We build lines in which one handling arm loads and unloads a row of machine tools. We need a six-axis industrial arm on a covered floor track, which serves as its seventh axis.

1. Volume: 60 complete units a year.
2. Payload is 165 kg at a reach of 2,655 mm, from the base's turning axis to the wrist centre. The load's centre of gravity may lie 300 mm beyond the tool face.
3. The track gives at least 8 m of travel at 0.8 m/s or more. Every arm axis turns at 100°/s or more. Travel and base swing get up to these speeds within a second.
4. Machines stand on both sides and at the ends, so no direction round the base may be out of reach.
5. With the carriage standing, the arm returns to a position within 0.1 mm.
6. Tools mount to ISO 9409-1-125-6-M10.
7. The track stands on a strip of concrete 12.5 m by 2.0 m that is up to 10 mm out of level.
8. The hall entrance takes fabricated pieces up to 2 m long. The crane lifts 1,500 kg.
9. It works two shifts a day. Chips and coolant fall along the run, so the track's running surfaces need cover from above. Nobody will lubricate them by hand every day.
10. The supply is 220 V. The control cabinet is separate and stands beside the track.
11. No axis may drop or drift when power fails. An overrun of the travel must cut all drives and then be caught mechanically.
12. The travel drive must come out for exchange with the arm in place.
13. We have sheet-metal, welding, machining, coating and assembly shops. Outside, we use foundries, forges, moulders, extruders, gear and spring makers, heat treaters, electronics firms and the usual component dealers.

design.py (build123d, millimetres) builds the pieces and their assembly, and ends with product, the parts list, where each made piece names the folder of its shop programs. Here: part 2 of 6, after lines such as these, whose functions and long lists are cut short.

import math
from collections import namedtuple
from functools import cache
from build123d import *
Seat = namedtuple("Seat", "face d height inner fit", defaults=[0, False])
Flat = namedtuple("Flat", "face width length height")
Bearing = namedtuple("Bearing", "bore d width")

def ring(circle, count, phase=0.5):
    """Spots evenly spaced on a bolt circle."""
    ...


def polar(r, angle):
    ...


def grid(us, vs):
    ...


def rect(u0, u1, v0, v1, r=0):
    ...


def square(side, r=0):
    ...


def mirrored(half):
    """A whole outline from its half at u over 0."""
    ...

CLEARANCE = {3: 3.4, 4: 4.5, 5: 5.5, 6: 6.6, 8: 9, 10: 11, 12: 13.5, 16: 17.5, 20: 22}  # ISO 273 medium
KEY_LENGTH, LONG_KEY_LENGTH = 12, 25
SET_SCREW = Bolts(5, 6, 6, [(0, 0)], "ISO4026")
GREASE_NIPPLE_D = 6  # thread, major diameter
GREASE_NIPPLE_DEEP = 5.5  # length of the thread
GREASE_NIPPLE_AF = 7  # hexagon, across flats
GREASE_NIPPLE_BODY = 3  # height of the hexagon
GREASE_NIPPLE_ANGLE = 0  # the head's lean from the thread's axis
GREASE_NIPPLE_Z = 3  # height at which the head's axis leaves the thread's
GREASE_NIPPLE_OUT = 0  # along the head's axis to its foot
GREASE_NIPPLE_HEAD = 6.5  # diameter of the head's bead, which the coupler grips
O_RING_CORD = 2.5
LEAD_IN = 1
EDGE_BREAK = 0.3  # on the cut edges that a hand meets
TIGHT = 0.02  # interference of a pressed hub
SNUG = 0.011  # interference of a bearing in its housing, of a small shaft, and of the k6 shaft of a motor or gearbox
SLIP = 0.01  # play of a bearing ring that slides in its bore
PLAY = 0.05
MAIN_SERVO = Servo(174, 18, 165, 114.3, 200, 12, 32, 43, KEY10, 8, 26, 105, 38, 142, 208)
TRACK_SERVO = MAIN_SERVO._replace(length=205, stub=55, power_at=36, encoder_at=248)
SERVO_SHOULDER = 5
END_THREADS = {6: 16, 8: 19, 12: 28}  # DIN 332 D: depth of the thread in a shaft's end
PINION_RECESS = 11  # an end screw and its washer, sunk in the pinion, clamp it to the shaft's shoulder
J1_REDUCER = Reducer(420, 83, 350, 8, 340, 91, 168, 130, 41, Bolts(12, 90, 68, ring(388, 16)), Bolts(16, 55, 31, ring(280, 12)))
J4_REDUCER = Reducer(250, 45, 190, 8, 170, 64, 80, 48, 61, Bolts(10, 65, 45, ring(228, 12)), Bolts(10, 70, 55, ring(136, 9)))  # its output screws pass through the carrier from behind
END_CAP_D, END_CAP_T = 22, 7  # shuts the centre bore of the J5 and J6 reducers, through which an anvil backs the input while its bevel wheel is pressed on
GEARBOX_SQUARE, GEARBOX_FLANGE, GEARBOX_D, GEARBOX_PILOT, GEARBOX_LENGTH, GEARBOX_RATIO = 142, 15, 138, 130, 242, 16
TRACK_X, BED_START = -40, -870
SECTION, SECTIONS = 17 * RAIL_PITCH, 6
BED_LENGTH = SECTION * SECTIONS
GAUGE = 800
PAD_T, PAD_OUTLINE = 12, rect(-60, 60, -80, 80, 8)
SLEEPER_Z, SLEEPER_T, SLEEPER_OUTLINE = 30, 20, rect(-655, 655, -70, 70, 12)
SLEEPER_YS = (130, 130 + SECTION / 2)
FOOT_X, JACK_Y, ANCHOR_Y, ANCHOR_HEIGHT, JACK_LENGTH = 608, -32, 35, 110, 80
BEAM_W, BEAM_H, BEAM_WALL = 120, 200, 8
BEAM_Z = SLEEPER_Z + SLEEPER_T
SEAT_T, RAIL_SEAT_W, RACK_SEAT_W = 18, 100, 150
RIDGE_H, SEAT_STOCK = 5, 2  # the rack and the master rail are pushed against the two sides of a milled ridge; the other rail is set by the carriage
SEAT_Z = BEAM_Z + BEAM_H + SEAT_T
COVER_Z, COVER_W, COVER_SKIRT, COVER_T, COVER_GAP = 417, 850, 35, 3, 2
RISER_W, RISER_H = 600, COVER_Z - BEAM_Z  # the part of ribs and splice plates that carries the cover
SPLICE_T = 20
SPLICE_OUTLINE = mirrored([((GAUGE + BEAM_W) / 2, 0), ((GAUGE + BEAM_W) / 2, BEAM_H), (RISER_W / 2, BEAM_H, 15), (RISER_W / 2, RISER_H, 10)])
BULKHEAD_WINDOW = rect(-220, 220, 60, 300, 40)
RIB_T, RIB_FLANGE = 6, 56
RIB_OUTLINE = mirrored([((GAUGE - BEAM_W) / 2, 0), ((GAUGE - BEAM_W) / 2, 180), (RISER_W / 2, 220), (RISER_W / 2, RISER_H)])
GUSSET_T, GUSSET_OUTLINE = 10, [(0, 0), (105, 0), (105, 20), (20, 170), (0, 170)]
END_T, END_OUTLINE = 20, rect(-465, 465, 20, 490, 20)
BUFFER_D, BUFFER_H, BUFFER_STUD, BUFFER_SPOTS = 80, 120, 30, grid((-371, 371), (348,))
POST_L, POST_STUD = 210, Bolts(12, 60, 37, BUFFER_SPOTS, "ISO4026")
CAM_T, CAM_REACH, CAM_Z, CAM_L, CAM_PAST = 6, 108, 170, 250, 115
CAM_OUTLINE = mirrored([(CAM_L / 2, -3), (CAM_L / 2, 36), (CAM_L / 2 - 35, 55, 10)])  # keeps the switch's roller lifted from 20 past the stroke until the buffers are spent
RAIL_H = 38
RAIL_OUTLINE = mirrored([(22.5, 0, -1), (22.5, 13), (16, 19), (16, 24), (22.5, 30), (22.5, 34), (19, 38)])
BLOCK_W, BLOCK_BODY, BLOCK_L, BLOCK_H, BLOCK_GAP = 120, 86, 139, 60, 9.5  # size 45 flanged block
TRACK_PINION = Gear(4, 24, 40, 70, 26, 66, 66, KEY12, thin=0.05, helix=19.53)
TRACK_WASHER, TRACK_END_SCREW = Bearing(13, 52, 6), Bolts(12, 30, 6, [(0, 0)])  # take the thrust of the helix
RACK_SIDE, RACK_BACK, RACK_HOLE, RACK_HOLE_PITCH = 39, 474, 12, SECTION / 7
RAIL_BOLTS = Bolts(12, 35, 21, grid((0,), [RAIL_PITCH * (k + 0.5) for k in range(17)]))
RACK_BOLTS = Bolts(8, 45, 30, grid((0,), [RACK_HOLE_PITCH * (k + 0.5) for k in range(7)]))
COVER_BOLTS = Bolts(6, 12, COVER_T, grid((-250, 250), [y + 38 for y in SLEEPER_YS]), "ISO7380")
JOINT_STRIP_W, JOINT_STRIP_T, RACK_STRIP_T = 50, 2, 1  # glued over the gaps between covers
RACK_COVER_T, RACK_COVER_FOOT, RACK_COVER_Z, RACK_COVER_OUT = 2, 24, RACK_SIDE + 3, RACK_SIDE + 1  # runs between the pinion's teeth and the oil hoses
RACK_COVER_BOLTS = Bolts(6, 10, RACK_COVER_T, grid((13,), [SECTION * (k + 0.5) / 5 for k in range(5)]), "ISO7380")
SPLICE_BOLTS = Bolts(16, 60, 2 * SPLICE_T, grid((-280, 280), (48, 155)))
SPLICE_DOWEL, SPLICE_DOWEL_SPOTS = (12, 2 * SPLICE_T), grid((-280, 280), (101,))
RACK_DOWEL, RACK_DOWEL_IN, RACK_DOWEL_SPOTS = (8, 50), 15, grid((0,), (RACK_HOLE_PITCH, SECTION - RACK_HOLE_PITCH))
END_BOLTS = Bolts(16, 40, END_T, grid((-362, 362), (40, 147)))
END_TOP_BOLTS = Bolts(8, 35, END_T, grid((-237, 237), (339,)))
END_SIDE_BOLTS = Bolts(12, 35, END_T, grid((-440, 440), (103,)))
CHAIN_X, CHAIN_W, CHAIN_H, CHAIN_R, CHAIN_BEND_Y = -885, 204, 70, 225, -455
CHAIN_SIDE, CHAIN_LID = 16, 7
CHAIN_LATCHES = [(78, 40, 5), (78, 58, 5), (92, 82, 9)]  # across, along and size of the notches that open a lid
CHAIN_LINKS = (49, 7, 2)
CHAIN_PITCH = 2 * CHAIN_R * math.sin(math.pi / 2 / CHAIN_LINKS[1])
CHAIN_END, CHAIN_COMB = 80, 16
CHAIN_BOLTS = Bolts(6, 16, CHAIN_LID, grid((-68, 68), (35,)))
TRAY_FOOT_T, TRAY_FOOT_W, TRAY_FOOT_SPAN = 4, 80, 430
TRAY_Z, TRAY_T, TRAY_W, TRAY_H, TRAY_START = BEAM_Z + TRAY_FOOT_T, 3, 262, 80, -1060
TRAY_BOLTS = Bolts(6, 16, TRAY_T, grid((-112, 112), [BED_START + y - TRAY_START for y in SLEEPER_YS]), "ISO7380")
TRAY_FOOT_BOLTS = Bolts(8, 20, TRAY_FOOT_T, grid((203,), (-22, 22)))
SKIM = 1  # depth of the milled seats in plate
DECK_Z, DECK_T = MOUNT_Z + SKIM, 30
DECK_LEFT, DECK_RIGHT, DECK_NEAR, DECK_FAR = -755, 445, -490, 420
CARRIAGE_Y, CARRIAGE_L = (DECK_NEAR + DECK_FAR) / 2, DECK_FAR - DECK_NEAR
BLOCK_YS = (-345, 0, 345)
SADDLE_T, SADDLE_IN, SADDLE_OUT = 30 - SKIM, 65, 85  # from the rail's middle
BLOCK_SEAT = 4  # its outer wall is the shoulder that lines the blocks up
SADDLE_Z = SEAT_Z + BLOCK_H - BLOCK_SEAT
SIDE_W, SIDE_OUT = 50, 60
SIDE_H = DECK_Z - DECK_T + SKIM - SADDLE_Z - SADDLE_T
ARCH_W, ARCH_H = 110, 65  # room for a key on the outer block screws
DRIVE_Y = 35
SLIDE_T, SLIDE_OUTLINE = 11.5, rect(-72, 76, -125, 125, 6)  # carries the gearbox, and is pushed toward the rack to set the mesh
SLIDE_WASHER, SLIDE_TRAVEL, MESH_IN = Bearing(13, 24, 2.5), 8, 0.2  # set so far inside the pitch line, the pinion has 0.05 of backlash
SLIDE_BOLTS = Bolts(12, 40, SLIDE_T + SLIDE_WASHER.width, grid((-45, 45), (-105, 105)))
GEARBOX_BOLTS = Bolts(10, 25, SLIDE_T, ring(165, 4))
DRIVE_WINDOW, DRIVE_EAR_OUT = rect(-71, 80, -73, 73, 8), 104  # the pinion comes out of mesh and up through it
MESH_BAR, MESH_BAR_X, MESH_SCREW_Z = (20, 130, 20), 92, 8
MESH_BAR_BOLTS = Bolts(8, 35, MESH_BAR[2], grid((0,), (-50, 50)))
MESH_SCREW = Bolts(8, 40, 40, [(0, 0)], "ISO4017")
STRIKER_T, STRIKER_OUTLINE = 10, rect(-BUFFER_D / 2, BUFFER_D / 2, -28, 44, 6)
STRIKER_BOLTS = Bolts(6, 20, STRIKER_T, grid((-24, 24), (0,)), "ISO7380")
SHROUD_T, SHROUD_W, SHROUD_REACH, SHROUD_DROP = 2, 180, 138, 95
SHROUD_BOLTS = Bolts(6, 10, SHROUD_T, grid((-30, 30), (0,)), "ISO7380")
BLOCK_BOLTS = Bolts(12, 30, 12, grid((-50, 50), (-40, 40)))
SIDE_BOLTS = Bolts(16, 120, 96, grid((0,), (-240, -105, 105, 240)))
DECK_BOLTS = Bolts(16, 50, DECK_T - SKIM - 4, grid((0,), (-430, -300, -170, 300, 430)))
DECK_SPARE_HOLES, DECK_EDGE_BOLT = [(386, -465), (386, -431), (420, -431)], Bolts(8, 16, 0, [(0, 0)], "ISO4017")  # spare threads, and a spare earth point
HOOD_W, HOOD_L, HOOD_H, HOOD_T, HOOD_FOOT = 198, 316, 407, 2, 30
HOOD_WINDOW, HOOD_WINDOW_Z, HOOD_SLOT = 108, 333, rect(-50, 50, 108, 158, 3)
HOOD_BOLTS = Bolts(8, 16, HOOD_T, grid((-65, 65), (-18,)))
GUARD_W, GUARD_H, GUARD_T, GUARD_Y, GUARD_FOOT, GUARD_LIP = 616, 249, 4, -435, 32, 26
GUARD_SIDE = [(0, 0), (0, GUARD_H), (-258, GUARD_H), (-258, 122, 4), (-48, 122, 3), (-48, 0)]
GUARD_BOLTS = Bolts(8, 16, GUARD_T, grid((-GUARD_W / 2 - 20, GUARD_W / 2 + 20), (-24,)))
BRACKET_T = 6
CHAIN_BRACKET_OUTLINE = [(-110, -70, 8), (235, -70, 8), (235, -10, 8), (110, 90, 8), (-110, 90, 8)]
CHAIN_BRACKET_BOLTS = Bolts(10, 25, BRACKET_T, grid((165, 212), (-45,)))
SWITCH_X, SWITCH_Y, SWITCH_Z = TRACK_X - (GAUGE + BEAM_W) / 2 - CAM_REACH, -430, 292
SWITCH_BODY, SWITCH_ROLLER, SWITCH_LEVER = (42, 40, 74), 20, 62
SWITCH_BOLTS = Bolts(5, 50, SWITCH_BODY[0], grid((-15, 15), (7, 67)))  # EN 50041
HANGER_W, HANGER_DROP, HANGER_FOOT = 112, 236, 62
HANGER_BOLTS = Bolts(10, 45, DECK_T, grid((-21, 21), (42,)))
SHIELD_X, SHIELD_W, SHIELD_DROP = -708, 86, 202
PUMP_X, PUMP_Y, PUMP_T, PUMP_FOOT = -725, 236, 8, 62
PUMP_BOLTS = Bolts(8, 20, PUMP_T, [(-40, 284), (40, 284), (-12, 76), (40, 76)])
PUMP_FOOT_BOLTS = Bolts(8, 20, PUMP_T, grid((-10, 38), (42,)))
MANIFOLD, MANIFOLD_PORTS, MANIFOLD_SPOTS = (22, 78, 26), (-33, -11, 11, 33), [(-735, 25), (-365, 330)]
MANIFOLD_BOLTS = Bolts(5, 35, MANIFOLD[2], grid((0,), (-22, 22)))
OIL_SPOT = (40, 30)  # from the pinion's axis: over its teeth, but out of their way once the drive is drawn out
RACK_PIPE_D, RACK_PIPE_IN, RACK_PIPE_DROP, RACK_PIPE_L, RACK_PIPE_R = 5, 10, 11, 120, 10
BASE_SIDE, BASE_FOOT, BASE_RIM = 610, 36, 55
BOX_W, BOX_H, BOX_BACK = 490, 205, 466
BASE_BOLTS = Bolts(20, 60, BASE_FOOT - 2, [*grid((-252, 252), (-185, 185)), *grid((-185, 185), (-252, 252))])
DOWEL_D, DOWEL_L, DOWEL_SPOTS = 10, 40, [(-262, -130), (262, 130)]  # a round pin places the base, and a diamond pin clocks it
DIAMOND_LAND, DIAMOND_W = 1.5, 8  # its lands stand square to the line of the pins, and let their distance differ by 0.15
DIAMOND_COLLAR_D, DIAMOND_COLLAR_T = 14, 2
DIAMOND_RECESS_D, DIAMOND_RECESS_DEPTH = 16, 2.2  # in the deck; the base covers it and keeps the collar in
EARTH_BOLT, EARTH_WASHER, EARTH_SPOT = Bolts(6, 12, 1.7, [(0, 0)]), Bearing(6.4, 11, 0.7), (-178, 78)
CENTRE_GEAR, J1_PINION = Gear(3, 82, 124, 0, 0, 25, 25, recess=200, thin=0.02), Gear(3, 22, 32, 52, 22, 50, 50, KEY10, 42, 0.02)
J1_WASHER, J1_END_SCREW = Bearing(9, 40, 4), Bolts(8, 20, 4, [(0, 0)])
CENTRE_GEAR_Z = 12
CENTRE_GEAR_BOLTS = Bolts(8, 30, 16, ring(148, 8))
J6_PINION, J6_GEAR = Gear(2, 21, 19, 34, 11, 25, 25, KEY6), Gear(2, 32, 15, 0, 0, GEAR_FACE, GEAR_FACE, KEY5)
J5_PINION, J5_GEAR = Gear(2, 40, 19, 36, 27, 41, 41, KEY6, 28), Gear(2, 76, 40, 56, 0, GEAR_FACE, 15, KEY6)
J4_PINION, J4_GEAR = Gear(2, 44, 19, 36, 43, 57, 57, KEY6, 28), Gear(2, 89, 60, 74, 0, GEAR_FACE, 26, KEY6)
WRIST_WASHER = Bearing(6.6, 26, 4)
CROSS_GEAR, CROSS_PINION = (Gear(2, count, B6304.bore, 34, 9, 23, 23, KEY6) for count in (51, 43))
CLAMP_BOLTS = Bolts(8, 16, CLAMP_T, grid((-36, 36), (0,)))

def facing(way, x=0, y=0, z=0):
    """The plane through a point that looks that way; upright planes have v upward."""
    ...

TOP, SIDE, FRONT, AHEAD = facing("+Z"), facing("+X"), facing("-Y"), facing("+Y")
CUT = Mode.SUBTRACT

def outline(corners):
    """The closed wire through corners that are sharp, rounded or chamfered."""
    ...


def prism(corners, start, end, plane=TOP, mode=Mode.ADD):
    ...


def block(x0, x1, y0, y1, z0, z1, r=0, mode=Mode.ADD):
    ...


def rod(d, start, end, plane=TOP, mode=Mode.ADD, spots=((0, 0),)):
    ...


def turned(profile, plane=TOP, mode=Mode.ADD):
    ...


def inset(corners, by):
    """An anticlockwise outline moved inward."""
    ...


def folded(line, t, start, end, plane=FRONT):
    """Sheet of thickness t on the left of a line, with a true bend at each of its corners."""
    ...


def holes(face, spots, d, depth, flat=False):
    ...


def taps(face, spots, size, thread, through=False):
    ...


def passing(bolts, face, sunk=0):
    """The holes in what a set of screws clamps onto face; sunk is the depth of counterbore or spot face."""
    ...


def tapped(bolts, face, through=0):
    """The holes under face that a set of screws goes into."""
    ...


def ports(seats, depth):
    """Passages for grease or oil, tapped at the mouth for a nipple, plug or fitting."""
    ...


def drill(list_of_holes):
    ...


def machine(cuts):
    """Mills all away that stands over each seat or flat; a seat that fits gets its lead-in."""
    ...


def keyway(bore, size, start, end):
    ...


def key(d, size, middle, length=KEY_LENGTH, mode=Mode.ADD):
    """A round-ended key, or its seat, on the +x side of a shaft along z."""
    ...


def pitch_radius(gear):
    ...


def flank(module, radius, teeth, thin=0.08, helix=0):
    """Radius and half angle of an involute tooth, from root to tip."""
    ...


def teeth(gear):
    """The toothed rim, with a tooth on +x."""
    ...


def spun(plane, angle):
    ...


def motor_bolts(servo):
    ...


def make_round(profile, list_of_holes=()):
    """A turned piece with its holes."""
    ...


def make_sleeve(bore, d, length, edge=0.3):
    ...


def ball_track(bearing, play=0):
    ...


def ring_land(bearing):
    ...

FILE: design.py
def make_inner_ring(bearing):
    with BuildPart() as race:
        turned(rect(bearing.bore, ring_land(bearing), 0, bearing.width, -0.3))
        turned(ball_track(bearing, PLAY / 2), mode=CUT)
    return race.part


def make_outer_ring(bearing):
    """With its two seals, set back from the faces."""
    (bore, d, width), land = bearing, ring_land(bearing) + 2 * PLAY
    rim, back = 0.25 * bore + 0.75 * d, 0.3
    with BuildPart() as race:
        turned([(land, back), (rim, back), (rim, 0), (d, 0, -0.3), (d, width, -0.3), (rim, width), (rim, width - back), (land, width - back)])
        turned(ball_track(bearing, PLAY / 2), mode=CUT)
    return race.part


def make_lip_seal(seal):
    bore, d, width = seal
    return make_round([(d, 0), (d, width), (bore, width), (bore, 2), (bore + 4, 2), (bore + 4, width - 3), (d - 4, width - 3), (d - 4, 0)])


def o_ring_bore(reducer):
    return reducer.spigot_d + 6


def make_o_ring(reducer):
    with BuildPart() as seal:
        Torus((o_ring_bore(reducer) + O_RING_CORD) / 2, O_RING_CORD / 2)
    return seal.part


def make_key(size, length=KEY_LENGTH):
    width, height, _ = size
    with BuildPart() as piece:
        with BuildSketch(SIDE):
            SlotOverall(length, width, rotation=90)
        extrude(amount=height)
    return piece.part


def make_grease_nipple_nipple():
    lean = math.radians(GREASE_NIPPLE_ANGLE)
    along = (math.sin(lean), 0, math.cos(lean))
    with BuildPart() as nipple:
        Cylinder(GREASE_NIPPLE_D / 2, GREASE_NIPPLE_DEEP, align=(Align.CENTER, Align.CENTER, Align.MAX))
        chamfer(nipple.edges().group_by(Axis.Z)[0], 0.6)
        with BuildSketch():
            RegularPolygon(GREASE_NIPPLE_AF / 2, 6, major_radius=False, rotation=30)  # a flat faces +x
        extrude(amount=GREASE_NIPPLE_BODY)
        with BuildSketch(Plane(origin=(0, 0, GREASE_NIPPLE_Z), x_dir=(along[2], 0, -along[0]), z_dir=(0, -1, 0))):  # half the head
            f = GREASE_NIPPLE_OUT
            Polygon((0, 0), (3, 0), (3, f), (2.45, f + 1.4), (2.45, f + 2.8), (GREASE_NIPPLE_HEAD / 2, f + 3.8), (GREASE_NIPPLE_HEAD / 2, f + 4.9), (1.6, f + 7.5), (0, f + 7.5), align=None)
        revolve(axis=Axis((0, 0, GREASE_NIPPLE_Z), along))
        with Locations(Plane(origin=(0, 0, GREASE_NIPPLE_Z), x_dir=(along[2], 0, -along[0]), z_dir=along).offset(GREASE_NIPPLE_OUT + 7.5)):
            Cylinder(1, 1, mode=Mode.SUBTRACT)
            with Locations((0, 0, -0.9)):
                Sphere(0.9)  # the ball that closes it
        with Locations((0, 0, -GREASE_NIPPLE_DEEP)):
            Cylinder(1.25, GREASE_NIPPLE_DEEP + GREASE_NIPPLE_Z, align=(Align.CENTER, Align.CENTER, Align.MIN), mode=Mode.SUBTRACT)
    return nipple.part


def make_internal_circlip_ring(clip):
    outer = clip.groove / 2 + clip.sprung  # it presses on the groove's floor
    reach, across = outer - clip.lug + clip.hole, clip.gap / 2 + clip.hole  # a plier hole from the middle of the ring, and of the gap
    turn = math.asin(across / reach)
    with BuildPart() as ring:
        with BuildSketch() as flat:
            Circle(outer + clip.width)
            with Locations((0, -0.2 * clip.width)):
                Circle(outer - 0.8 * clip.width, mode=Mode.SUBTRACT)  # off centre: the ring thins towards its lugs
            with Locations(Location((0, 0, 0), (0, 0, math.degrees(turn)))):
                with Locations((-clip.gap / 4, -outer)):
                    Rectangle(2 * clip.hole + clip.gap / 2, 2 * clip.lug)
            mirror(about=Plane.YZ)
            Circle(outer, mode=Mode.INTERSECT)
            Rectangle(clip.gap, 2 * outer, align=(Align.CENTER, Align.MAX), mode=Mode.SUBTRACT)
            fillet(flat.vertices(), 0.2 * clip.width)
            with Locations(*[(side * across, -reach * math.cos(turn)) for side in (-1, 1)]):
                Circle(clip.hole / 2, mode=Mode.SUBTRACT)  # for the pliers
        extrude(amount=clip.t)
    return ring.part


def make_dowel(d, length):
    return make_round([(0, 0), (d, 0, -0.1 * d), (d, length, -0.1 * d), (0, length)])


def make_diamond_pin():
    """A round p6 shank, pressed in up to the collar; above that it is relieved to two lands, toward +y and -y."""
    flanks = mirrored([(DIAMOND_LAND / 2, -DOWEL_D / 2), (DIAMOND_W / 2, 0), (DIAMOND_LAND / 2, DOWEL_D / 2)])
    shank, under = DOWEL_D + TIGHT, DOWEL_L / 2 - DIAMOND_RECESS_DEPTH
    over = under + DIAMOND_COLLAR_T
    with BuildPart() as pin:
        turned([(0, 0), (DOWEL_D - PLAY, 0), (DOWEL_D - PLAY, DOWEL_L, -LEAD_IN), (0, DOWEL_L)])
        prism(flanks, over, DOWEL_L, mode=Mode.INTERSECT)
        turned([(0, 0), (shank, 0, -LEAD_IN), (shank, under), (DIAMOND_COLLAR_D, under), (DIAMOND_COLLAR_D, over), (0, over)])
    return pin.part


def make_end_cap():
    """Its closed face on z = 0."""
    return make_round([(0, -2), (END_CAP_D - 4, -2), (END_CAP_D - 4, -END_CAP_T), (END_CAP_D, -END_CAP_T, -0.7), (END_CAP_D, 0, -0.3), (0, 0)])


def make_anchor():
    return make_round([(0, 0), (16, 0), (16, ANCHOR_HEIGHT, -1), (0, ANCHOR_HEIGHT)])


def make_buffer():
    return make_round([(0, -BUFFER_STUD), (12, -BUFFER_STUD, -1), (12, 0), (BUFFER_D, 0), (BUFFER_D, BUFFER_H, 6), (0, BUFFER_H)])


# ================================================================ servo motors: flange on z = 0, shaft up, sockets toward -y
def octagon(across):
    return ring(across / math.cos(math.pi / 8), 8)


def servo_sockets(servo):
    """The mouths of the power and the encoder socket."""
    return [facing("-Y", 0, -servo.square / 2 - 14, -servo.power_at), facing("-Y", 0, -servo.square / 2 - 12, -servo.encoder_at)]


def stator_span(servo):
    return -0.68 * servo.length, -servo.flange - 4


def servo_bearing(servo):
    return Bearing(servo.shaft + 4 + PLAY, 2 * servo.shaft + 9, 14)


def servo_bearing_zs(servo):
    return [-servo.flange - 3, 2 - servo.length]


def make_servo_bearing(servo):
    return make_sleeve(*servo_bearing(servo))


def bearing_pocket(servo, end):
    (_, d, width), z = servo_bearing(servo), servo_bearing_zs(servo)[end]
    rod(d + PLAY, z - PLAY, z + width + PLAY, mode=CUT)


def make_servo_case(servo):
    with BuildPart() as case:
        prism(square(servo.square, 0.06 * servo.square), -servo.flange, 0)
        prism(octagon(servo.square), -servo.length, -servo.flange)
        turned([(0, 0), (servo.pilot - PLAY, 0), (servo.pilot - PLAY, 4, -0.5), (0, 4)])
        rod(26, -16, 0, servo_sockets(servo)[0])
        rod(0.88 * servo.square, -servo.length, stator_span(servo)[1], mode=CUT)
        rod(servo.shaft + 5, -servo.length, 4, mode=CUT)
        bearing_pocket(servo, 0)
        drill(passing(motor_bolts(servo), facing("-Z")))
    return case.part


def make_servo_stator(servo):
    return make_round(rect(0.52 * servo.square + 1, 0.88 * servo.square, *stator_span(servo)))


def shaft_end_holes(face, size):
    return taps(face, [(0, 0)], size, END_THREADS[size])


def make_servo_rotor(servo):
    (rear, front), journal, drum = stator_span(servo), servo.shaft + 4, 0.52 * servo.square
    tail = -servo.length - servo.cover + 6
    with BuildPart() as rotor:
        turned([(0, tail), (journal, tail), (journal, rear + 0.1), (drum, rear + 0.1), (drum, front - 0.1), (journal, front - 0.1),
                (journal, SERVO_SHOULDER), (servo.shaft + SNUG, SERVO_SHOULDER), (servo.shaft + SNUG, servo.stub, -1), (0, servo.stub)])
        key(servo.shaft, servo.key, (SERVO_SHOULDER + servo.stub) / 2, servo.stub - SERVO_SHOULDER - 5)
        drill(shaft_end_holes(TOP.offset(servo.stub), servo.end_thread))
    return rotor.part


def make_servo_brake(servo):
    """Spring-applied; it also closes the case and carries the rear bearing."""
    with BuildPart() as brake:
        turned(rect(servo.shaft + 5, 0.88 * servo.square, -servo.length, stator_span(servo)[0]))
        bearing_pocket(servo, 1)
    return brake.part


def make_servo_encoder(servo):
    return make_round(rect(servo.shaft + 5, servo.cap_d - 10, -servo.length - servo.cover - 10, -servo.length))


def make_servo_cap(servo):
    back = -servo.length - servo.cover
    with BuildPart() as cap:
        prism(octagon(servo.square), back, -servo.length)
        chamfer(cap.faces().sort_by(Axis.Z)[0].edges(), 7)
        turned([(0, back), (servo.cap_d + 6, back), (servo.cap_d, back - servo.cap_h, 6), (0, back - servo.cap_h)])
        rod(20, -servo.square / 2, 0, servo_sockets(servo)[1])
        rod(0.06 * servo.square, back - 3, back, spots=ring(0.77 * servo.square, 4))
        prism(octagon(servo.square - 14), back + 5, -servo.length, mode=CUT)
        rod(servo.cap_d - 8, back - servo.cap_h + 4, -servo.length, mode=CUT)
    return cap.part


# ================================================================ cycloidal reducers: mounting face on z = 0, output up
def reducer_spool(reducer, play):
    """Where carrier and case meet, on their two main bearings."""
    waist, foot, head = reducer.spigot_d - 30 + 2 * play, 6 - reducer.spigot + play, min(reducer.length - reducer.output.length + reducer.output.grip - 14, reducer.flange - 4) - play
    return [(waist + 14, -reducer.spigot), (waist + 14, foot), (waist, foot), (waist, head), (reducer.carrier_d - PLAY + 2 * play, head)]


def make_reducer_case(reducer):
    groove, spigot = o_ring_bore(reducer), reducer.spigot_d - PLAY
    with BuildPart() as case:
        turned([*reducer_spool(reducer, PLAY), (reducer.carrier_d + PLAY, reducer.flange), (reducer.d, reducer.flange, -1), (reducer.d, 0, -1), (spigot, 0), (spigot, -reducer.spigot, -1)])
        turned(rect(groove, groove + 2.7 * O_RING_CORD, 0, 0.8 * O_RING_CORD), mode=CUT)
        drill(passing(reducer.case, TOP, reducer.flange - reducer.case.grip))
    return case.part


def output_face(reducer):
    """It looks at the heads of the output screws."""
    return facing("-Z" if reducer is J4_REDUCER else "+Z", z=reducer.length)


def carrier_holes(reducer):
    if reducer is J4_REDUCER:
        return passing(reducer.output, output_face(reducer), reducer.spigot + reducer.length - reducer.output.grip)
    return tapped(reducer.output, output_face(reducer))


def input_span(reducer):
    """Where the input runs in the carrier."""
    return reducer.shoulder, reducer.length - 28


def make_reducer_carrier(reducer):
    start, end = input_span(reducer)
    with BuildPart() as carrier:
        turned([*reducer_spool(reducer, 0), (reducer.carrier_d - PLAY, reducer.length, -1), (reducer.bore, reducer.length), (reducer.bore, -reducer.spigot)])
        rod(reducer.input_d + 2 * PLAY, start, end + PLAY, mode=CUT)
        rod(reducer.input_d + 8, end - 4 - PLAY, end + PLAY, mode=CUT)
        rod(max(reducer.input_d + 2, 60), -reducer.spigot, start + 1, mode=CUT)
        drill(carrier_holes(reducer))
    return carrier.part


def reducer_input(reducer, start, bore=0):
    end = input_span(reducer)[1]
    turned([(bore, start), (reducer.input_d, start), (reducer.input_d, end - 4), (reducer.input_d + 7, end - 4), (reducer.input_d + 7, end), (bore, end)])


def make_input_gear(reducer, motor_at):
    """The sun gear of J2 or J3, keyed to the motor's shaft."""
    start, end = SERVO_SHOULDER - motor_at, MAIN_SERVO.stub + 2 - motor_at
    with BuildPart() as gear:
        reducer_input(reducer, start)
        rod(MAIN_SERVO.shaft + SNUG + SLIP, start, end, mode=CUT)
        keyway(MAIN_SERVO.shaft, MAIN_SERVO.key, start, end)
    return gear.part


J1_INPUT_HOLES = tapped(CENTRE_GEAR_BOLTS, facing("-Z", z=-CENTRE_GEAR_Z))


def make_j1_input():
    with BuildPart() as sleeve:
        reducer_input(J1_REDUCER, -CENTRE_GEAR_Z, 118)
        turned(rect(118, CENTRE_GEAR.bore - PLAY, -CENTRE_GEAR_Z - 6, -CENTRE_GEAR_Z))
        drill(J1_INPUT_HOLES)
    return sleeve.part


def make_j4_input():
    with BuildPart() as sleeve:
        reducer_input(J4_REDUCER, -J4_REDUCER.spigot, J4_GEAR.bore)
        keyway(J4_GEAR.bore, J4_GEAR.key, -J4_REDUCER.spigot, J4_REDUCER.length)
    return sleeve.part


def make_wrist_input(reducer, bevel):
    """With the stub that its bevel gear is pressed on."""
    seat, stub = bevel.bore + TIGHT, bevel.back - bevel.front - 1
    with BuildPart() as shaft:
        reducer_input(reducer, reducer.shoulder)
        turned([(0, 0), (seat, 0), (seat, -stub, -0.5), (0, -stub)], TOP.offset(reducer.shoulder))
        key(bevel.bore, bevel.key, reducer.shoulder - stub / 2, stub - 4)
    return shaft.part


# ================================================================ gears
def washer_seat(gear):
    return gear.length - PINION_RECESS if gear.recess else gear.length


def gear_blank(gear):
    """The turned profile of a gear."""
    tip, bore = 2 * (pitch_radius(gear) + gear.module), gear.bore
    low = [(gear.hub_d, 0, -0.3), (gear.hub_d, gear.start, 0.5)] if gear.start else []
    high = [(gear.hub_d, gear.end, 0.5), (gear.hub_d, gear.length, -0.3)] if gear.length > gear.end else []
    web = CENTRE_GEAR_BOLTS.grip if gear is CENTRE_GEAR else washer_seat(gear)
    recess = [(gear.recess, gear.length, -0.5), (gear.recess, web, 0.5)] if gear.recess else []
    return [(bore, 0, -0.5), *low, (tip, gear.start), (tip, gear.end), *high, *recess, (bore, web, -0.5)]


def make_gear(gear, list_of_holes=()):
    core = 2 * (pitch_radius(gear) - 1.5 * gear.module)
    with BuildPart() as wheel:
        teeth(gear)
        rod(core - 0.5, 0, gear.length, mode=CUT)
        turned([(min(d, core), *rest) for d, *rest in gear_blank(gear)])
        if gear.key:
            keyway(gear.bore, gear.key, 0, gear.length)
        drill(list_of_holes)
    return wheel.part


SET_SCREW_SEATS = [facing(way, z=J6_PINION.start / 2).offset((J6_PINION.bore + SNUG) / 2) for way in ("+Y", "-X")]
J6_PINION_WALL = (J6_PINION.hub_d - J6_PINION.bore) / 2
J6_PINION_HOLES = [hole for seat in SET_SCREW_SEATS for hole in tapped(SET_SCREW, seat.offset(J6_PINION_WALL + 0.5), J6_PINION_WALL + 2)]
CENTRE_GEAR_HOLES = passing(CENTRE_GEAR_BOLTS, TOP)


def make_centre_gear():
    return make_gear(CENTRE_GEAR, CENTRE_GEAR_HOLES)


def make_track_pinion():
    return make_gear(TRACK_PINION)


def make_j1_pinion():
    return make_gear(J1_PINION)


def make_j4_pinion():
    return make_gear(J4_PINION)


def make_j5_pinion():
    return make_gear(J5_PINION)


def make_j6_pinion():
    return make_gear(J6_PINION, J6_PINION_HOLES)


def make_track_pinion_washer():
    return make_sleeve(*TRACK_WASHER, 0)


def make_j1_pinion_washer():
    return make_sleeve(*J1_WASHER, 0)


def make_wrist_pinion_washer():
    return make_sleeve(*WRIST_WASHER, 0)


def make_j4_gear():
    return make_gear(J4_GEAR)


def make_j5_gear():
    return make_gear(J5_GEAR)


def make_j6_gear():
    return make_gear(J6_GEAR)


def make_cross_gear():
    return make_gear(CROSS_GEAR)


def make_cross_pinion():
    return make_gear(CROSS_PINION)


def make_bevel(bevel):
    """A stock straight bevel gear: its back on z = 0, its apex below."""
    cone, radius, apex = math.atan2(bevel.teeth, bevel.mate), bevel.module * bevel.teeth / 2, Vector(0, 0, -bevel.back)
    slant, virtual = radius / math.sin(cone), radius / math.cos(cone)
    along, outward, toe = Vector(math.sin(cone), 0, math.cos(cone)), Vector(math.cos(cone), 0, -math.sin(cone)), 1 - bevel.face / slant
    side = flank(bevel.module, virtual, bevel.teeth / math.cos(cone))
    side = [(side[0][0] - 1, side[0][1]), *side[1:]]
    heel = [along * slant + outward * (r * math.cos(a) - virtual) + Vector(0, r * math.sin(a), 0) for r, a in side + [(r, -a) for r, a in side[::-1]]]
    root, under = (along * slant - outward * depth * bevel.module for depth in (1.25, 2))
    rim = [(2 * p.X, p.Z - bevel.back) for p in (under * toe, root * toe, root, under)]
    with BuildPart() as gear:
        turned([(bevel.bore, bevel.front - bevel.back), (rim[0][0] - 2, bevel.front - bevel.back), *rim, (bevel.hub_d, rim[-1][1]), (bevel.hub_d, -1), (bevel.bore + 4, -1), (bevel.bore + 4, 0), (bevel.bore, 0)])
        with PolarLocations(0, bevel.teeth):
            add(Solid.make_loft([Wire.make_polygon([apex + p * f for p in heel]) for f in (toe + 0.004, 0.996)], ruled=True))
        keyway(bevel.bore, bevel.key, -bevel.keyway, 0)
    return gear.part


# ================================================================ bed
RACK_HOLE_X = GAUGE / 2 - RACK_BACK - RACK_HOLE
RAIL_SEAT_HOLES = tapped(RAIL_BOLTS, TOP, SEAT_T)
RACK_SEAT_HOLES = RAIL_SEAT_HOLES + tapped(RACK_BOLTS, facing("+Z", RACK_HOLE_X), SEAT_T) + tapped(RACK_COVER_BOLTS, facing("+Z", GAUGE / 2 - RACK_BACK, 0, RIDGE_H))
RACK_DOWEL_HOLES = holes(facing("+Z", RACK_HOLE_X), RACK_DOWEL_SPOTS, RACK_DOWEL[0], SEAT_T + 2)
RIDGE_XS = (GAUGE / 2 - RACK_BACK, -RAIL_OUTLINE[0][0])
BED_EARTH = facing("+Z", -540, 45, SLEEPER_T)
SLEEPER_HOLES = (taps(TOP.offset(SLEEPER_T), grid((-FOOT_X, FOOT_X), (JACK_Y,)), 20, SLEEPER_T, True)
                 + holes(TOP.offset(SLEEPER_T), grid((-FOOT_X, FOOT_X), (ANCHOR_Y,)), CLEARANCE[16], SLEEPER_T + 1)
                 + tapped(TRAY_FOOT_BOLTS, facing("+Z", CHAIN_X - TRACK_X, 0, SLEEPER_T), SLEEPER_T) + tapped(EARTH_BOLT, BED_EARTH))
SPLICE_HOLES = (holes(TOP.offset(SPLICE_T), SPLICE_BOLTS.spots, CLEARANCE[16], SPLICE_T + 1)
                + [hole for bolts in (END_BOLTS, END_TOP_BOLTS, END_SIDE_BOLTS) for hole in tapped(bolts, TOP.offset(SPLICE_T), SPLICE_T)])
SPLICE_DOWEL_HOLES = holes(TOP.offset(SPLICE_T), SPLICE_DOWEL_SPOTS, SPLICE_DOWEL[0], SPLICE_T + 2)
POST_HOLES = [hole for face in (facing("-Z"), TOP.offset(POST_L)) for hole in taps(face, [(0, 0)], POST_STUD.size, BUFFER_STUD + 3)]
END_HOLES = ([hole for bolts in (END_BOLTS, END_TOP_BOLTS, END_SIDE_BOLTS) for hole in passing(bolts, facing("+Z", y=BEAM_Z))]
             + holes(TOP.offset(END_T), BUFFER_SPOTS, CLEARANCE[12], END_T + 1))
RIB_HOLES = taps(TOP.offset(RISER_H), [(x, y - SLEEPER_YS[0]) for x, y in COVER_BOLTS.spots[::2]], COVER_BOLTS.size, RIB_T, True)
TRAY_FOOT_HOLES = holes(TOP.offset(TRAY_Z), [(x, 0) for x, _ in TRAY_BOLTS.spots[::2]], CLEARANCE[TRAY_BOLTS.size], TRAY_FOOT_T)
CHAIN_FIXED_Y = CHAIN_BEND_Y + CHAIN_LINKS[0] * CHAIN_PITCH
CHAIN_MOVING_Y = CHAIN_BEND_Y + CHAIN_LINKS[2] * CHAIN_PITCH
TRAY_HOLES = passing(CHAIN_BOLTS, facing("+Z", 0, (CHAIN_FIXED_Y - TRAY_START) % SECTION))


def make_plate(corners, t, list_of_holes=(), windows=()):
    """A flat piece cut from plate."""
    with BuildPart() as plate:
        prism(corners, 0, t)
        for window in windows:
            prism(window, 0, t, mode=CUT)
        drill(list_of_holes)
    return plate.part


def make_brushed(blank, t):
    """A sheet piece too large for the tumbler, with the cut edges of both its faces broken."""
    with BuildPart() as piece:
        add(blank)
        rim = [face for face in faces() if any(edge.geom_type == GeomType.LINE and abs(edge.length - t) < 0.01 for edge in face.edges()) and not any(edge.is_closed for edge in face.edges())]
        chamfer([edge for edge in edges() if sum(edge in face.edges() for face in rim) == 1], EDGE_BREAK)
    return piece.part


def make_bed_beam():
    with BuildPart() as beam:
        with BuildSketch(AHEAD):
            RectangleRounded(BEAM_W, BEAM_H, 2 * BEAM_WALL)
            RectangleRounded(BEAM_W - 2 * BEAM_WALL, BEAM_H - 2 * BEAM_WALL, BEAM_WALL, mode=CUT)
        extrude(amount=SECTION - 2 * SPLICE_T)
    return beam.part


def make_rail_seat():
    with BuildPart() as seat:
        block(-RAIL_SEAT_W / 2, RAIL_SEAT_W / 2, 0, SECTION, -SEAT_T, 0)
        drill(RAIL_SEAT_HOLES)
    return seat.part


def make_rack_seat():
    with BuildPart() as seat:
        block(RAIL_SEAT_W / 2 - RACK_SEAT_W, RAIL_SEAT_W / 2, 0, SECTION, -SEAT_T, 0)
        block(*RIDGE_XS, 0, SECTION, 0, RIDGE_H)
        drill(RACK_SEAT_HOLES + RACK_DOWEL_HOLES)
    return seat.part


def make_sleeper():
    return make_plate(SLEEPER_OUTLINE, SLEEPER_T, SLEEPER_HOLES)


def make_floor_pad():
    return make_plate(PAD_OUTLINE, PAD_T, holes(TOP.offset(PAD_T), [(0, ANCHOR_Y)], CLEARANCE[16], PAD_T))


def make_splice_plate():
    return make_plate(SPLICE_OUTLINE, SPLICE_T, SPLICE_HOLES + SPLICE_DOWEL_HOLES, [BULKHEAD_WINDOW])


def make_gusset():
    return make_plate(GUSSET_OUTLINE, GUSSET_T)


def make_end_plate():
    return make_plate(END_OUTLINE, END_T, END_HOLES)


def make_buffer_post():
    return make_round(rect(0, BUFFER_D, 0, POST_L), POST_HOLES)


def make_cross_rib():
    with BuildPart() as rib:
        folded([(RIB_FLANGE, RISER_H), (-RIB_T / 2, RISER_H), (-RIB_T / 2, 0)], RIB_T, -GAUGE / 2, GAUGE / 2, SIDE)
        prism(RIB_OUTLINE, -RIB_FLANGE, RIB_T, FRONT, Mode.INTERSECT)
        prism(BULKHEAD_WINDOW, -RIB_T, RIB_T, FRONT, CUT)
        drill(RIB_HOLES)
    return rib.part


def top_cover_blank():
    with BuildPart() as cover:
        folded(mirrored([(COVER_W / 2, COVER_T - COVER_SKIRT), (COVER_W / 2, COVER_T)]), COVER_T, COVER_GAP / 2, SECTION - COVER_GAP / 2, AHEAD)
        drill(passing(COVER_BOLTS, TOP))
    return cover.part


def make_top_cover():
    return make_brushed(top_cover_blank(), COVER_T)


def joint_strip_blank():
    return make_plate(rect(-COVER_W / 2, COVER_W / 2, -JOINT_STRIP_W / 2, JOINT_STRIP_W / 2, 5), JOINT_STRIP_T)


def make_joint_strip():
    return make_brushed(joint_strip_blank(), JOINT_STRIP_T)


def rack_cover_blank():
    """Its foot stands on the ridge; x = 0 is the rack's back."""
    with BuildPart() as cover:
        folded([(-RACK_COVER_FOOT, RIDGE_H), (-0.5, RIDGE_H), (-0.5, RACK_COVER_Z), (RACK_COVER_OUT, RACK_COVER_Z)], RACK_COVER_T, 0.5, SECTION - 0.5, AHEAD)
        drill(passing(RACK_COVER_BOLTS, TOP.offset(RIDGE_H)))
    return cover.part


def make_rack_cover():
    return make_brushed(rack_cover_blank(), RACK_COVER_T)


def make_rack_joint_strip():
    return make_plate(rect(-RACK_COVER_OUT, -2, -JOINT_STRIP_W / 2, JOINT_STRIP_W / 2), RACK_STRIP_T)


def make_switch_cam():
    with BuildPart() as cam:
        folded([(0, 0), (CAM_REACH + CAM_T / 2, 0), (CAM_REACH + CAM_T / 2, 60)], CAM_T, -CAM_L / 2, CAM_L / 2)
        prism(CAM_OUTLINE, 0, 2 * CAM_REACH, SIDE, Mode.INTERSECT)
    return cam.part


def make_rail():
    with BuildPart() as rail:
        prism(RAIL_OUTLINE, 1, BED_LENGTH - 1, AHEAD)
        drill([hole for k in range(SECTIONS) for hole in passing(RAIL_BOLTS, facing("+Z", y=k * SECTION), RAIL_H - RAIL_BOLTS.grip)])
    return rail.part


BLOCK_HOLES = tapped(BLOCK_BOLTS, TOP.offset(BLOCK_H))


def make_guide_block():
    with BuildPart() as runner:
        block(-BLOCK_BODY / 2, BLOCK_BODY / 2, -BLOCK_L / 2, BLOCK_L / 2, BLOCK_GAP, BLOCK_H - 2)
        block(-BLOCK_W / 2, BLOCK_W / 2, -50, 50, BLOCK_H - 30, BLOCK_H)
        prism(inset(RAIL_OUTLINE, -PLAY), -BLOCK_L, BLOCK_L, AHEAD, CUT)
        drill(BLOCK_HOLES)
    return runner.part


def make_rack():
    """Its back on x = 0, helical teeth toward -x, with a gap where the pinion stands."""
    module, slope = TRACK_PINION.module, math.tan(math.radians(TRACK_PINION.helix))
    pitch, lean = 2 * math.pi * pitch_radius(TRACK_PINION) / TRACK_PINION.teeth, math.tan(math.radians(20)) * math.hypot(1, slope)
    line, first = module - RACK_SIDE, (DRIVE_Y - BED_START - slope * RACK_SIDE / 2) % pitch + pitch
    gap = [(line + depth, side * (pitch / 4 - depth * lean)) for depth, side in ((-module, -1), (1.25 * module, -1), (1.25 * module, 1), (-module, 1))]
    edge = [(x, first + k * pitch + y) for k in range(int(BED_LENGTH / pitch) - 3) for x, y in gap]
    with BuildPart() as rack:
        add(Solid.extrude(Face(Wire.make_polygon([(0, edge[0][1]), *edge, (0, edge[-1][1])])), (0, slope * RACK_SIDE, RACK_SIDE)), clean=False)
        drill([hole for k in range(SECTIONS) for hole in passing(RACK_BOLTS, facing("+Z", -RACK_HOLE, k * SECTION), RACK_SIDE - RACK_BOLTS.grip)])
        drill([hole for k in range(SECTIONS) for hole in holes(facing("+Z", -RACK_HOLE, k * SECTION, RACK_SIDE), RACK_DOWEL_SPOTS, RACK_DOWEL[0], RACK_SIDE)])
    return rack.part


def chain_tray_blank():
    with BuildPart() as tray:
        folded(mirrored([(-TRAY_W / 2, TRAY_H), (-TRAY_W / 2, 0)]), TRAY_T, 0.5, SECTION - 0.5, AHEAD)
        drill(passing(TRAY_BOLTS, TOP) + TRAY_HOLES)
    return tray.part


def make_chain_tray():
    return make_brushed(chain_tray_blank(), TRAY_T)


def tray_foot_blank():
    with BuildPart() as foot:
        folded([(-TRAY_FOOT_SPAN / 2, 0), (-TRAY_W / 2 - 10, 0), (-TRAY_W / 2 - 10, BEAM_Z), (TRAY_FOOT_SPAN / 2, BEAM_Z)], TRAY_FOOT_T, -TRAY_FOOT_W / 2, TRAY_FOOT_W / 2)
        drill(TRAY_FOOT_HOLES + passing(TRAY_FOOT_BOLTS, TOP.offset(BEAM_Z)) + holes(TOP.offset(TRAY_FOOT_T), [(25 - TRAY_FOOT_SPAN / 2, 0)], CLEARANCE[10], TRAY_FOOT_T))
    return foot.part


def make_tray_foot():
    return make_brushed(tray_foot_blank(), TRAY_FOOT_T)

def make_chain_end():
    """An end link on z = 0, with the comb that the cables are tied to."""
    inside = CHAIN_W / 2 - CHAIN_SIDE
    with BuildPart() as end:
        prism([(0, 0), (CHAIN_END, 0), (CHAIN_END, CHAIN_H, 30), (0, CHAIN_H)], -CHAIN_W / 2, CHAIN_W / 2, SIDE)
        block(-inside, inside, 0, CHAIN_END, CHAIN_LID, CHAIN_H, mode=CUT)
        block(-55, 55, CHAIN_END - 30, CHAIN_END - 22, 0, CHAIN_COMB)
        for x in range(-50, 51, 25):
            block(x - 5, x + 5, CHAIN_END - 22, CHAIN_END, CHAIN_COMB - 5, CHAIN_COMB)
        drill(passing(CHAIN_BOLTS, TOP))
    return end.part


def make_energy_chain():
    """Closed links about the centre of the bend: two side bands, and two grooved lids a link."""
    lower, bend, upper = CHAIN_LINKS
    pins = [*((k * CHAIN_PITCH, -CHAIN_R) for k in range(lower, 0, -1)), *(polar(CHAIN_R, -90 - 180 * k / bend) for k in range(bend + 1)), *((k * CHAIN_PITCH, CHAIN_R) for k in range(1, upper + 1))]
    inside, half = CHAIN_W / 2 - CHAIN_SIDE, CHAIN_H / 2
    with BuildPart() as link:
        prism([(0, 0), (9, -half), (CHAIN_PITCH - 9, -half), (CHAIN_PITCH, 0), (CHAIN_PITCH - 2, half), (2, half)], -CHAIN_W / 2, CHAIN_W / 2, SIDE)
        block(-inside, inside, 0, CHAIN_PITCH, CHAIN_LID - half, half - CHAIN_LID, mode=CUT)
        for y, z in ((32, half - 2), (64, half - 2), (48, -half)):
            block(16 - inside, inside - 16, y, y + 5, z, z + 2, mode=CUT)
        for x, y, side in CHAIN_LATCHES:
            for u in (-x, x):
                block(u - side / 2, u + side / 2, y - side / 2, y + side / 2, half - 1.2, half, mode=CUT)
    with BuildPart() as knuckle:
        prism(ring(CHAIN_H - 3, 12), 3 - CHAIN_W / 2, CHAIN_W / 2 - 3, SIDE)
        block(-inside - 1, inside + 1, -half, half, -half, half - CHAIN_LID + 1, mode=CUT)
    places = [Pos(0, *a) * Rot(math.degrees(math.atan2(b[1] - a[1], b[0] - a[0])), 0, 0) for a, b in zip(pins, pins[1:])]
    with BuildPart() as chain:
        add([place * link.part for place in places] + [place * knuckle.part for place in places[1:]], clean=False)
    return chain.part


# ================================================================ carriage
DRIVE_OUT = RACK_BACK + RACK_SIDE - TRACK_PINION.module + pitch_radius(TRACK_PINION) - MESH_IN - GAUGE / 2
DRIVE_X = TRACK_X - GAUGE / 2 - DRIVE_OUT
DRIVE_SEAT = facing("+Z", DRIVE_OUT, CARRIAGE_Y - DRIVE_Y, SADDLE_T)
PINION_DROP = SADDLE_Z + SADDLE_T + SLIDE_T - SEAT_Z - RACK_SIDE / 2 - (TRACK_PINION.start + TRACK_PINION.end) / 2
SADDLE_OUTLINE = rect(-SADDLE_IN, SADDLE_OUT, -CARRIAGE_L / 2, CARRIAGE_L / 2, 5)
DRIVE_EAR = [(SADDLE_OUT, -200, 30), (DRIVE_OUT + DRIVE_EAR_OUT, -130, 20), (DRIVE_OUT + DRIVE_EAR_OUT, 130, 20), (SADDLE_OUT, 200, 30)]
DRIVE_SADDLE_OUTLINE = SADDLE_OUTLINE[:2] + [(x, y + DRIVE_SEAT.origin.Y, r) for x, y, r in DRIVE_EAR] + SADDLE_OUTLINE[2:]
BLOCK_SEATS = [Flat(facing("-Z", -15, y, BLOCK_SEAT), BLOCK_W + 30, BLOCK_L + 25, BLOCK_SEAT) for y in BLOCK_YS]
SADDLE_CUTS = [*BLOCK_SEATS, Flat(facing("+Z", (SADDLE_OUT - SADDLE_IN) / 2, 0, SADDLE_T), SADDLE_IN + SADDLE_OUT + 20, CARRIAGE_L + 30, SKIM + 1)]
DRIVE_EAR_CUT = Flat(facing("+Z", DRIVE_OUT + 15, DRIVE_SEAT.origin.Y, SADDLE_T), 200, 440, SKIM + 1)
HOSE_RELIEF = Flat(facing("-Z", 125, 97, BLOCK_SEAT), 150, 100, BLOCK_SEAT + 1)  # the middle block's oil hose crosses the rack here
STRIKER_SEATS = [facing(way, BUFFER_SPOTS[1][0] - GAUGE / 2, side * CARRIAGE_L / 2, SADDLE_T / 2) for way, side in (("-Y", -1), ("+Y", 1))]
SADDLE_HOLES = ([hole for y in BLOCK_YS for hole in passing(BLOCK_BOLTS, facing("+Z", 0, y, BLOCK_SEAT), SADDLE_T - BLOCK_SEAT - BLOCK_BOLTS.grip)]
                + tapped(SIDE_BOLTS, facing("+Z", SIDE_OUT, 0, SADDLE_T), SADDLE_T) + [hole for seat in STRIKER_SEATS for hole in tapped(STRIKER_BOLTS, seat)])
MESH_BAR_SEAT = facing("+Z", DRIVE_OUT + MESH_BAR_X, DRIVE_SEAT.origin.Y, SADDLE_T)
MESH_NUT_SEAT = facing("+X", MESH_BAR[0] / 2, 0, MESH_SCREW_Z)
MESH_BAR_HOLES = passing(MESH_BAR_BOLTS, TOP) + tapped(MESH_SCREW, MESH_NUT_SEAT, MESH_BAR[0])
SLIDE_CUTS = [Seat(TOP.offset(-1), GEARBOX_PILOT, SLIDE_T + 1, fit=True)]
SHROUD_SEAT = facing("+X", DRIVE_EAR[1][0], DRIVE_SEAT.origin.Y, SADDLE_T / 2)
RACK_OILER = facing("+Z", DRIVE_OUT - OIL_SPOT[0], DRIVE_SEAT.origin.Y - OIL_SPOT[1] - RACK_PIPE_L, SADDLE_T)  # a pipe under it drips on the pinion's teeth, which oil the rack
DRIVE_SADDLE_HOLES = SADDLE_HOLES + tapped(SLIDE_BOLTS, DRIVE_SEAT, SADDLE_T) + tapped(MESH_BAR_BOLTS, MESH_BAR_SEAT) + tapped(SHROUD_BOLTS, SHROUD_SEAT) + ports([RACK_OILER], SADDLE_T + 1)
SIDE_MEMBER_HOLES = passing(SIDE_BOLTS, TOP, SIDE_H - SIDE_BOLTS.grip) + tapped(DECK_BOLTS, TOP.offset(SIDE_H))
GEARBOX_HOLES = tapped(motor_bolts(TRACK_SERVO), TOP.offset(GEARBOX_LENGTH)) + tapped(GEARBOX_BOLTS, facing("-Z"), GEARBOX_FLANGE)
GEARBOX_TIP = 1 - PINION_DROP - TRACK_PINION.length
GEARBOX_END_HOLES = shaft_end_holes(facing("-Z", z=GEARBOX_TIP), TRACK_END_SCREW.size)

# Seats on the deck, whose top is z = 0.
SIDE_XS = [TRACK_X + side * (GAUGE / 2 + SIDE_OUT) for side in (-1, 1)]
HOOD_SEATS = [facing("+Z", DRIVE_X, DRIVE_Y - HOOD_L / 2), spun(facing("+Z", DRIVE_X, DRIVE_Y + HOOD_L / 2), 180)]
GUARD_SEAT = facing("+Z", 0, GUARD_Y)
CHAIN_BRACKET_SEAT = facing("+Z", CHAIN_X, CHAIN_MOVING_Y)
PUMP_SEAT = facing("+Z", PUMP_X, PUMP_Y)
MANIFOLD_SEATS = [facing("+Z", *spot) for spot in MANIFOLD_SPOTS]
HANGER_SEATS = [spun(facing("+Z", SWITCH_X + SWITCH_BODY[0] / 2 + BRACKET_T, SWITCH_Y, -DECK_T), 90), facing("+Z", SHIELD_X, DECK_NEAR, -DECK_T)]
DECK_CLAMP_SEAT = spun(facing("+Z", -560, -395), 15)
DECK_EDGE_SEAT = facing("-Y", -702, DECK_NEAR, -DECK_T / 2)
DECK_OUTLINE = rect(DECK_LEFT, DECK_RIGHT, DECK_NEAR, DECK_FAR, 6)
DECK_WINDOW = rect(DRIVE_X - 91, DRIVE_X + 91, DRIVE_Y - 135, DRIVE_Y + 135, 10)  # with the hood off, the whole drive lifts out through it
DECK_CUTS = [Flat(facing("+Z", 0, (BASE_SIDE / 2 - BOX_BACK) / 2, -SKIM), BASE_SIDE + 2, BASE_SIDE / 2 + BOX_BACK + 8, SKIM),
             *(Flat(facing("-Z", x, CARRIAGE_Y, SKIM - DECK_T), SIDE_W + 20, CARRIAGE_L + 30, SKIM) for x in SIDE_XS)]
DECK_DOWEL_HOLES = holes(TOP, DOWEL_SPOTS, DOWEL_D, DECK_T + 2)
DECK_HOLES = [*tapped(BASE_BOLTS, TOP, DECK_T), *tapped(GUARD_BOLTS, GUARD_SEAT, DECK_T), *tapped(CHAIN_BRACKET_BOLTS, CHAIN_BRACKET_SEAT, DECK_T),
              *tapped(PUMP_FOOT_BOLTS, PUMP_SEAT, DECK_T), *tapped(CLAMP_BOLTS, DECK_CLAMP_SEAT), *taps(TOP, DECK_SPARE_HOLES, 16, DECK_T, True), *tapped(DECK_EDGE_BOLT, DECK_EDGE_SEAT),
              *(hole for x in SIDE_XS for hole in passing(DECK_BOLTS, facing("+Z", x, CARRIAGE_Y, SKIM - DECK_T), DECK_T - SKIM - DECK_BOLTS.grip)),
              *(hole for seat in HOOD_SEATS for hole in tapped(HOOD_BOLTS, seat)),
              *(hole for seat in MANIFOLD_SEATS for hole in tapped(MANIFOLD_BOLTS, seat)),
              *(hole for seat in HANGER_SEATS for hole in passing(HANGER_BOLTS, seat)),
              *holes(TOP, DOWEL_SPOTS[1:], DIAMOND_RECESS_D, SKIM + DIAMOND_RECESS_DEPTH, flat=True)]


def make_machined(blank, cuts, list_of_holes):
    """A casting or a cut plate with its milled seats and its holes."""
    with BuildPart() as piece:
        add(blank)
        machine(cuts)
        drill(list_of_holes)
    return piece.part


def saddle_blank():
    return make_plate(SADDLE_OUTLINE, SADDLE_T + SKIM)


def drive_saddle_blank():
    return make_plate(DRIVE_SADDLE_OUTLINE, SADDLE_T + SKIM, windows=[[(DRIVE_OUT + x, DRIVE_SEAT.origin.Y + y, r) for x, y, r in DRIVE_WINDOW]])


def make_saddle():
    return make_machined(saddle_blank(), SADDLE_CUTS, SADDLE_HOLES)


def make_drive_saddle():
    return make_machined(drive_saddle_blank(), [*SADDLE_CUTS, HOSE_RELIEF, DRIVE_EAR_CUT], DRIVE_SADDLE_HOLES)


def slide_blank(stock=0):
    with BuildPart() as plate:
        with BuildSketch(TOP.offset(-stock)):
            add(Face(outline(SLIDE_OUTLINE)))
            Circle(GEARBOX_PILOT / 2 - 2, mode=CUT)
            with Locations(*SLIDE_BOLTS.spots):
                SlotCenterToCenter(SLIDE_TRAVEL, CLEARANCE[SLIDE_BOLTS.size], mode=CUT)
        extrude(amount=SLIDE_T + 2 * stock)
    return plate.part


def make_drive_plate():
    return make_machined(slide_blank(), SLIDE_CUTS, passing(GEARBOX_BOLTS, TOP))


def make_mesh_bar():
    return make_plate(centred(MESH_BAR, r=0), MESH_BAR[2], MESH_BAR_HOLES)


def make_striker():
    return make_plate(STRIKER_OUTLINE, STRIKER_T, passing(STRIKER_BOLTS, TOP))


def side_member_blank(stock=0):
    arches = [(y + u, *rest) for y in BLOCK_YS for u, *rest in mirrored([(-ARCH_W / 2, -stock), (-ARCH_W / 2, ARCH_H, 15)])]
    with BuildPart() as bar:
        prism([*arches, *mirrored([(CARRIAGE_L / 2, -stock), (CARRIAGE_L / 2, SIDE_H + stock)])], -SIDE_W / 2, SIDE_W / 2, SIDE)
    return bar.part


def make_side_member():
    return make_machined(side_member_blank(), [], SIDE_MEMBER_HOLES)


def deck_blank():
    with BuildPart() as plate:
        prism(DECK_OUTLINE, -DECK_T, 0)
        prism(DECK_WINDOW, -DECK_T, 0, mode=CUT)
    return plate.part


def make_deck():
    return make_machined(deck_blank(), DECK_CUTS, DECK_HOLES + DECK_DOWEL_HOLES)


def make_gearbox_case():
    with BuildPart() as case:
        prism(square(GEARBOX_SQUARE, 8), 0, GEARBOX_FLANGE)
        turned([(0, -12), (GEARBOX_PILOT - PLAY, -12, -1), (GEARBOX_PILOT - PLAY, 0), (GEARBOX_D, 0), (GEARBOX_D, GEARBOX_LENGTH), (0, GEARBOX_LENGTH)])
        prism(square(TRACK_SERVO.square, 10), GEARBOX_LENGTH - 40, GEARBOX_LENGTH)
        turned([(0, -12), (55 + PLAY, -12), (55 + PLAY, 50), (112, 50), (112, 160), (56 + PLAY, 160), (56 + PLAY, GEARBOX_LENGTH - 5),
                (TRACK_SERVO.pilot, GEARBOX_LENGTH - 5), (TRACK_SERVO.pilot, GEARBOX_LENGTH), (0, GEARBOX_LENGTH)], mode=CUT)
        drill(GEARBOX_HOLES)
    return case.part


def make_gearbox_output():
    seat = TRACK_PINION.bore + SNUG
    with BuildPart() as shaft:
        turned([(0, GEARBOX_TIP), (seat, GEARBOX_TIP, -1), (seat, -PINION_DROP), (55, -PINION_DROP), (55, 50 + PLAY), (110, 50 + PLAY), (110, 160 - PLAY), (72, 160 - PLAY), (72, 150), (0, 150)])
        key(TRACK_PINION.bore, TRACK_PINION.key, GEARBOX_TIP + TRACK_PINION.length / 2, 56)
        drill(GEARBOX_END_HOLES)
    return shaft.part


def make_gearbox_input():
    bore, top, bottom = TRACK_SERVO.shaft + SNUG + SLIP, GEARBOX_LENGTH - SERVO_SHOULDER, GEARBOX_LENGTH - TRACK_SERVO.stub - 2
    with BuildPart() as hub:
        turned([(0, 150 + PLAY), (70, 150 + PLAY), (70, 160 - PLAY), (56, 160 - PLAY), (56, top), (bore, top), (bore, bottom), (0, bottom)])
        keyway(TRACK_SERVO.shaft, TRACK_SERVO.key, bottom, top)
    return hub.part


def make_pinion_shroud():
    """Its back on z = 0; two wings and a floor reach under the saddle to the rack."""
    tab = SHROUD_W / 2 - 5
    with BuildPart() as shroud:
        folded(mirrored([(-SHROUD_W / 2, -SHROUD_REACH), (-SHROUD_W / 2, 0)]), SHROUD_T, SADDLE_T / 2 + 2, SHROUD_DROP - 3)
        folded([(-SHROUD_DROP, -SHROUD_REACH), (-SHROUD_DROP, 0), (SADDLE_T / 2 - 2, 0)], SHROUD_T, -tab, tab, SIDE)
        drill(passing(SHROUD_BOLTS, TOP))
    return shroud.part


def make_hood_front():
    with BuildPart() as front:
        folded([(HOOD_L, HOOD_H), (0, HOOD_H), (0, HOOD_T), (-HOOD_FOOT, HOOD_T)], HOOD_T, HOOD_T - HOOD_W / 2, HOOD_W / 2 - HOOD_T, SIDE)
        rod(HOOD_WINDOW, -HOOD_T, 0, facing("-Y", z=HOOD_WINDOW_Z), CUT)
        prism(HOOD_SLOT, -HOOD_T, 0, FRONT, CUT)
        drill(passing(HOOD_BOLTS, TOP))
    return front.part


def make_hood_back():
    with BuildPart() as back:
        folded([(0, HOOD_H - HOOD_T), (0, HOOD_T), (-HOOD_FOOT, HOOD_T)], HOOD_T, HOOD_T - HOOD_W / 2, HOOD_W / 2 - HOOD_T, SIDE)
        drill(passing(HOOD_BOLTS, TOP))
    return back.part


def make_hood_side():
    return make_plate([(0, 0), (HOOD_L, 0), (HOOD_L, HOOD_H), (0, HOOD_H, 2 * HOOD_T)], HOOD_T)


def plug_guard_blank():
    half, nose = GUARD_W / 2 - GUARD_T, GUARD_SIDE[2][0]
    with BuildPart() as guard:
        folded(mirrored([(-GUARD_W / 2 - GUARD_FOOT, 0), (-half, 0), (-half, GUARD_H - GUARD_T)]), GUARD_T, 0, -nose)
        prism(GUARD_SIDE, -GUARD_W, GUARD_W, SIDE, Mode.INTERSECT)
        folded([(nose + 1, GUARD_H), (nose - 2 * GUARD_T - 2, GUARD_H), (nose - 2 * GUARD_T - 2, GUARD_H - GUARD_LIP)], GUARD_T, 6 - half, half - 6, SIDE)
        drill(passing(GUARD_BOLTS, TOP))
    return guard.part


def make_plug_guard():
    return make_brushed(plug_guard_blank(), GUARD_T)


CHAIN_BRACKET_HOLES = tapped(CHAIN_BOLTS, TOP.offset(BRACKET_T), BRACKET_T)
HANGER_HOLES = holes(TOP, HANGER_BOLTS.spots, CLEARANCE[HANGER_BOLTS.size], BRACKET_T)
SWITCH_SEAT = facing("+Y", 0, BRACKET_T, SWITCH_Z - DECK_Z + DECK_T)
SWITCH_HANGER_HOLES = tapped(SWITCH_BOLTS, SWITCH_SEAT, BRACKET_T)
PUMP_HOLES = tapped(PUMP_BOLTS, FRONT)


def make_chain_bracket():
    return make_plate(CHAIN_BRACKET_OUTLINE, BRACKET_T, CHAIN_BRACKET_HOLES + passing(CHAIN_BRACKET_BOLTS, TOP))


def make_hanger(width, drop, list_of_holes):
    """An angle that hangs under the deck."""
    with BuildPart() as hanger:
        folded([(HANGER_FOOT, 0), (0, 0), (0, -drop)], BRACKET_T, -width / 2, width / 2, SIDE)
        drill(list_of_holes)
    return hanger.part


def make_switch_hanger():
    return make_hanger(HANGER_W, HANGER_DROP, HANGER_HOLES + SWITCH_HANGER_HOLES)


def make_switch_shield():
    return make_hanger(SHIELD_W, SHIELD_DROP, HANGER_HOLES)


def make_limit_switch():
    """Its back on z = 0, the roller plunger toward -y."""
    depth, width, height = SWITCH_BODY
    with BuildPart() as switch:
        block(-width / 2, width / 2, 0, height, 0, depth, 3)
        block(-15, 15, -30, 0, 5, depth - 5)
        rod(12, 0, SWITCH_LEVER - 4, facing("-Y", z=depth / 2))
        rod(SWITCH_ROLLER, depth / 2 - 8, depth / 2 + 8, spots=[(0, -SWITCH_LEVER)])
        drill(passing(SWITCH_BOLTS, TOP))
    return switch.part
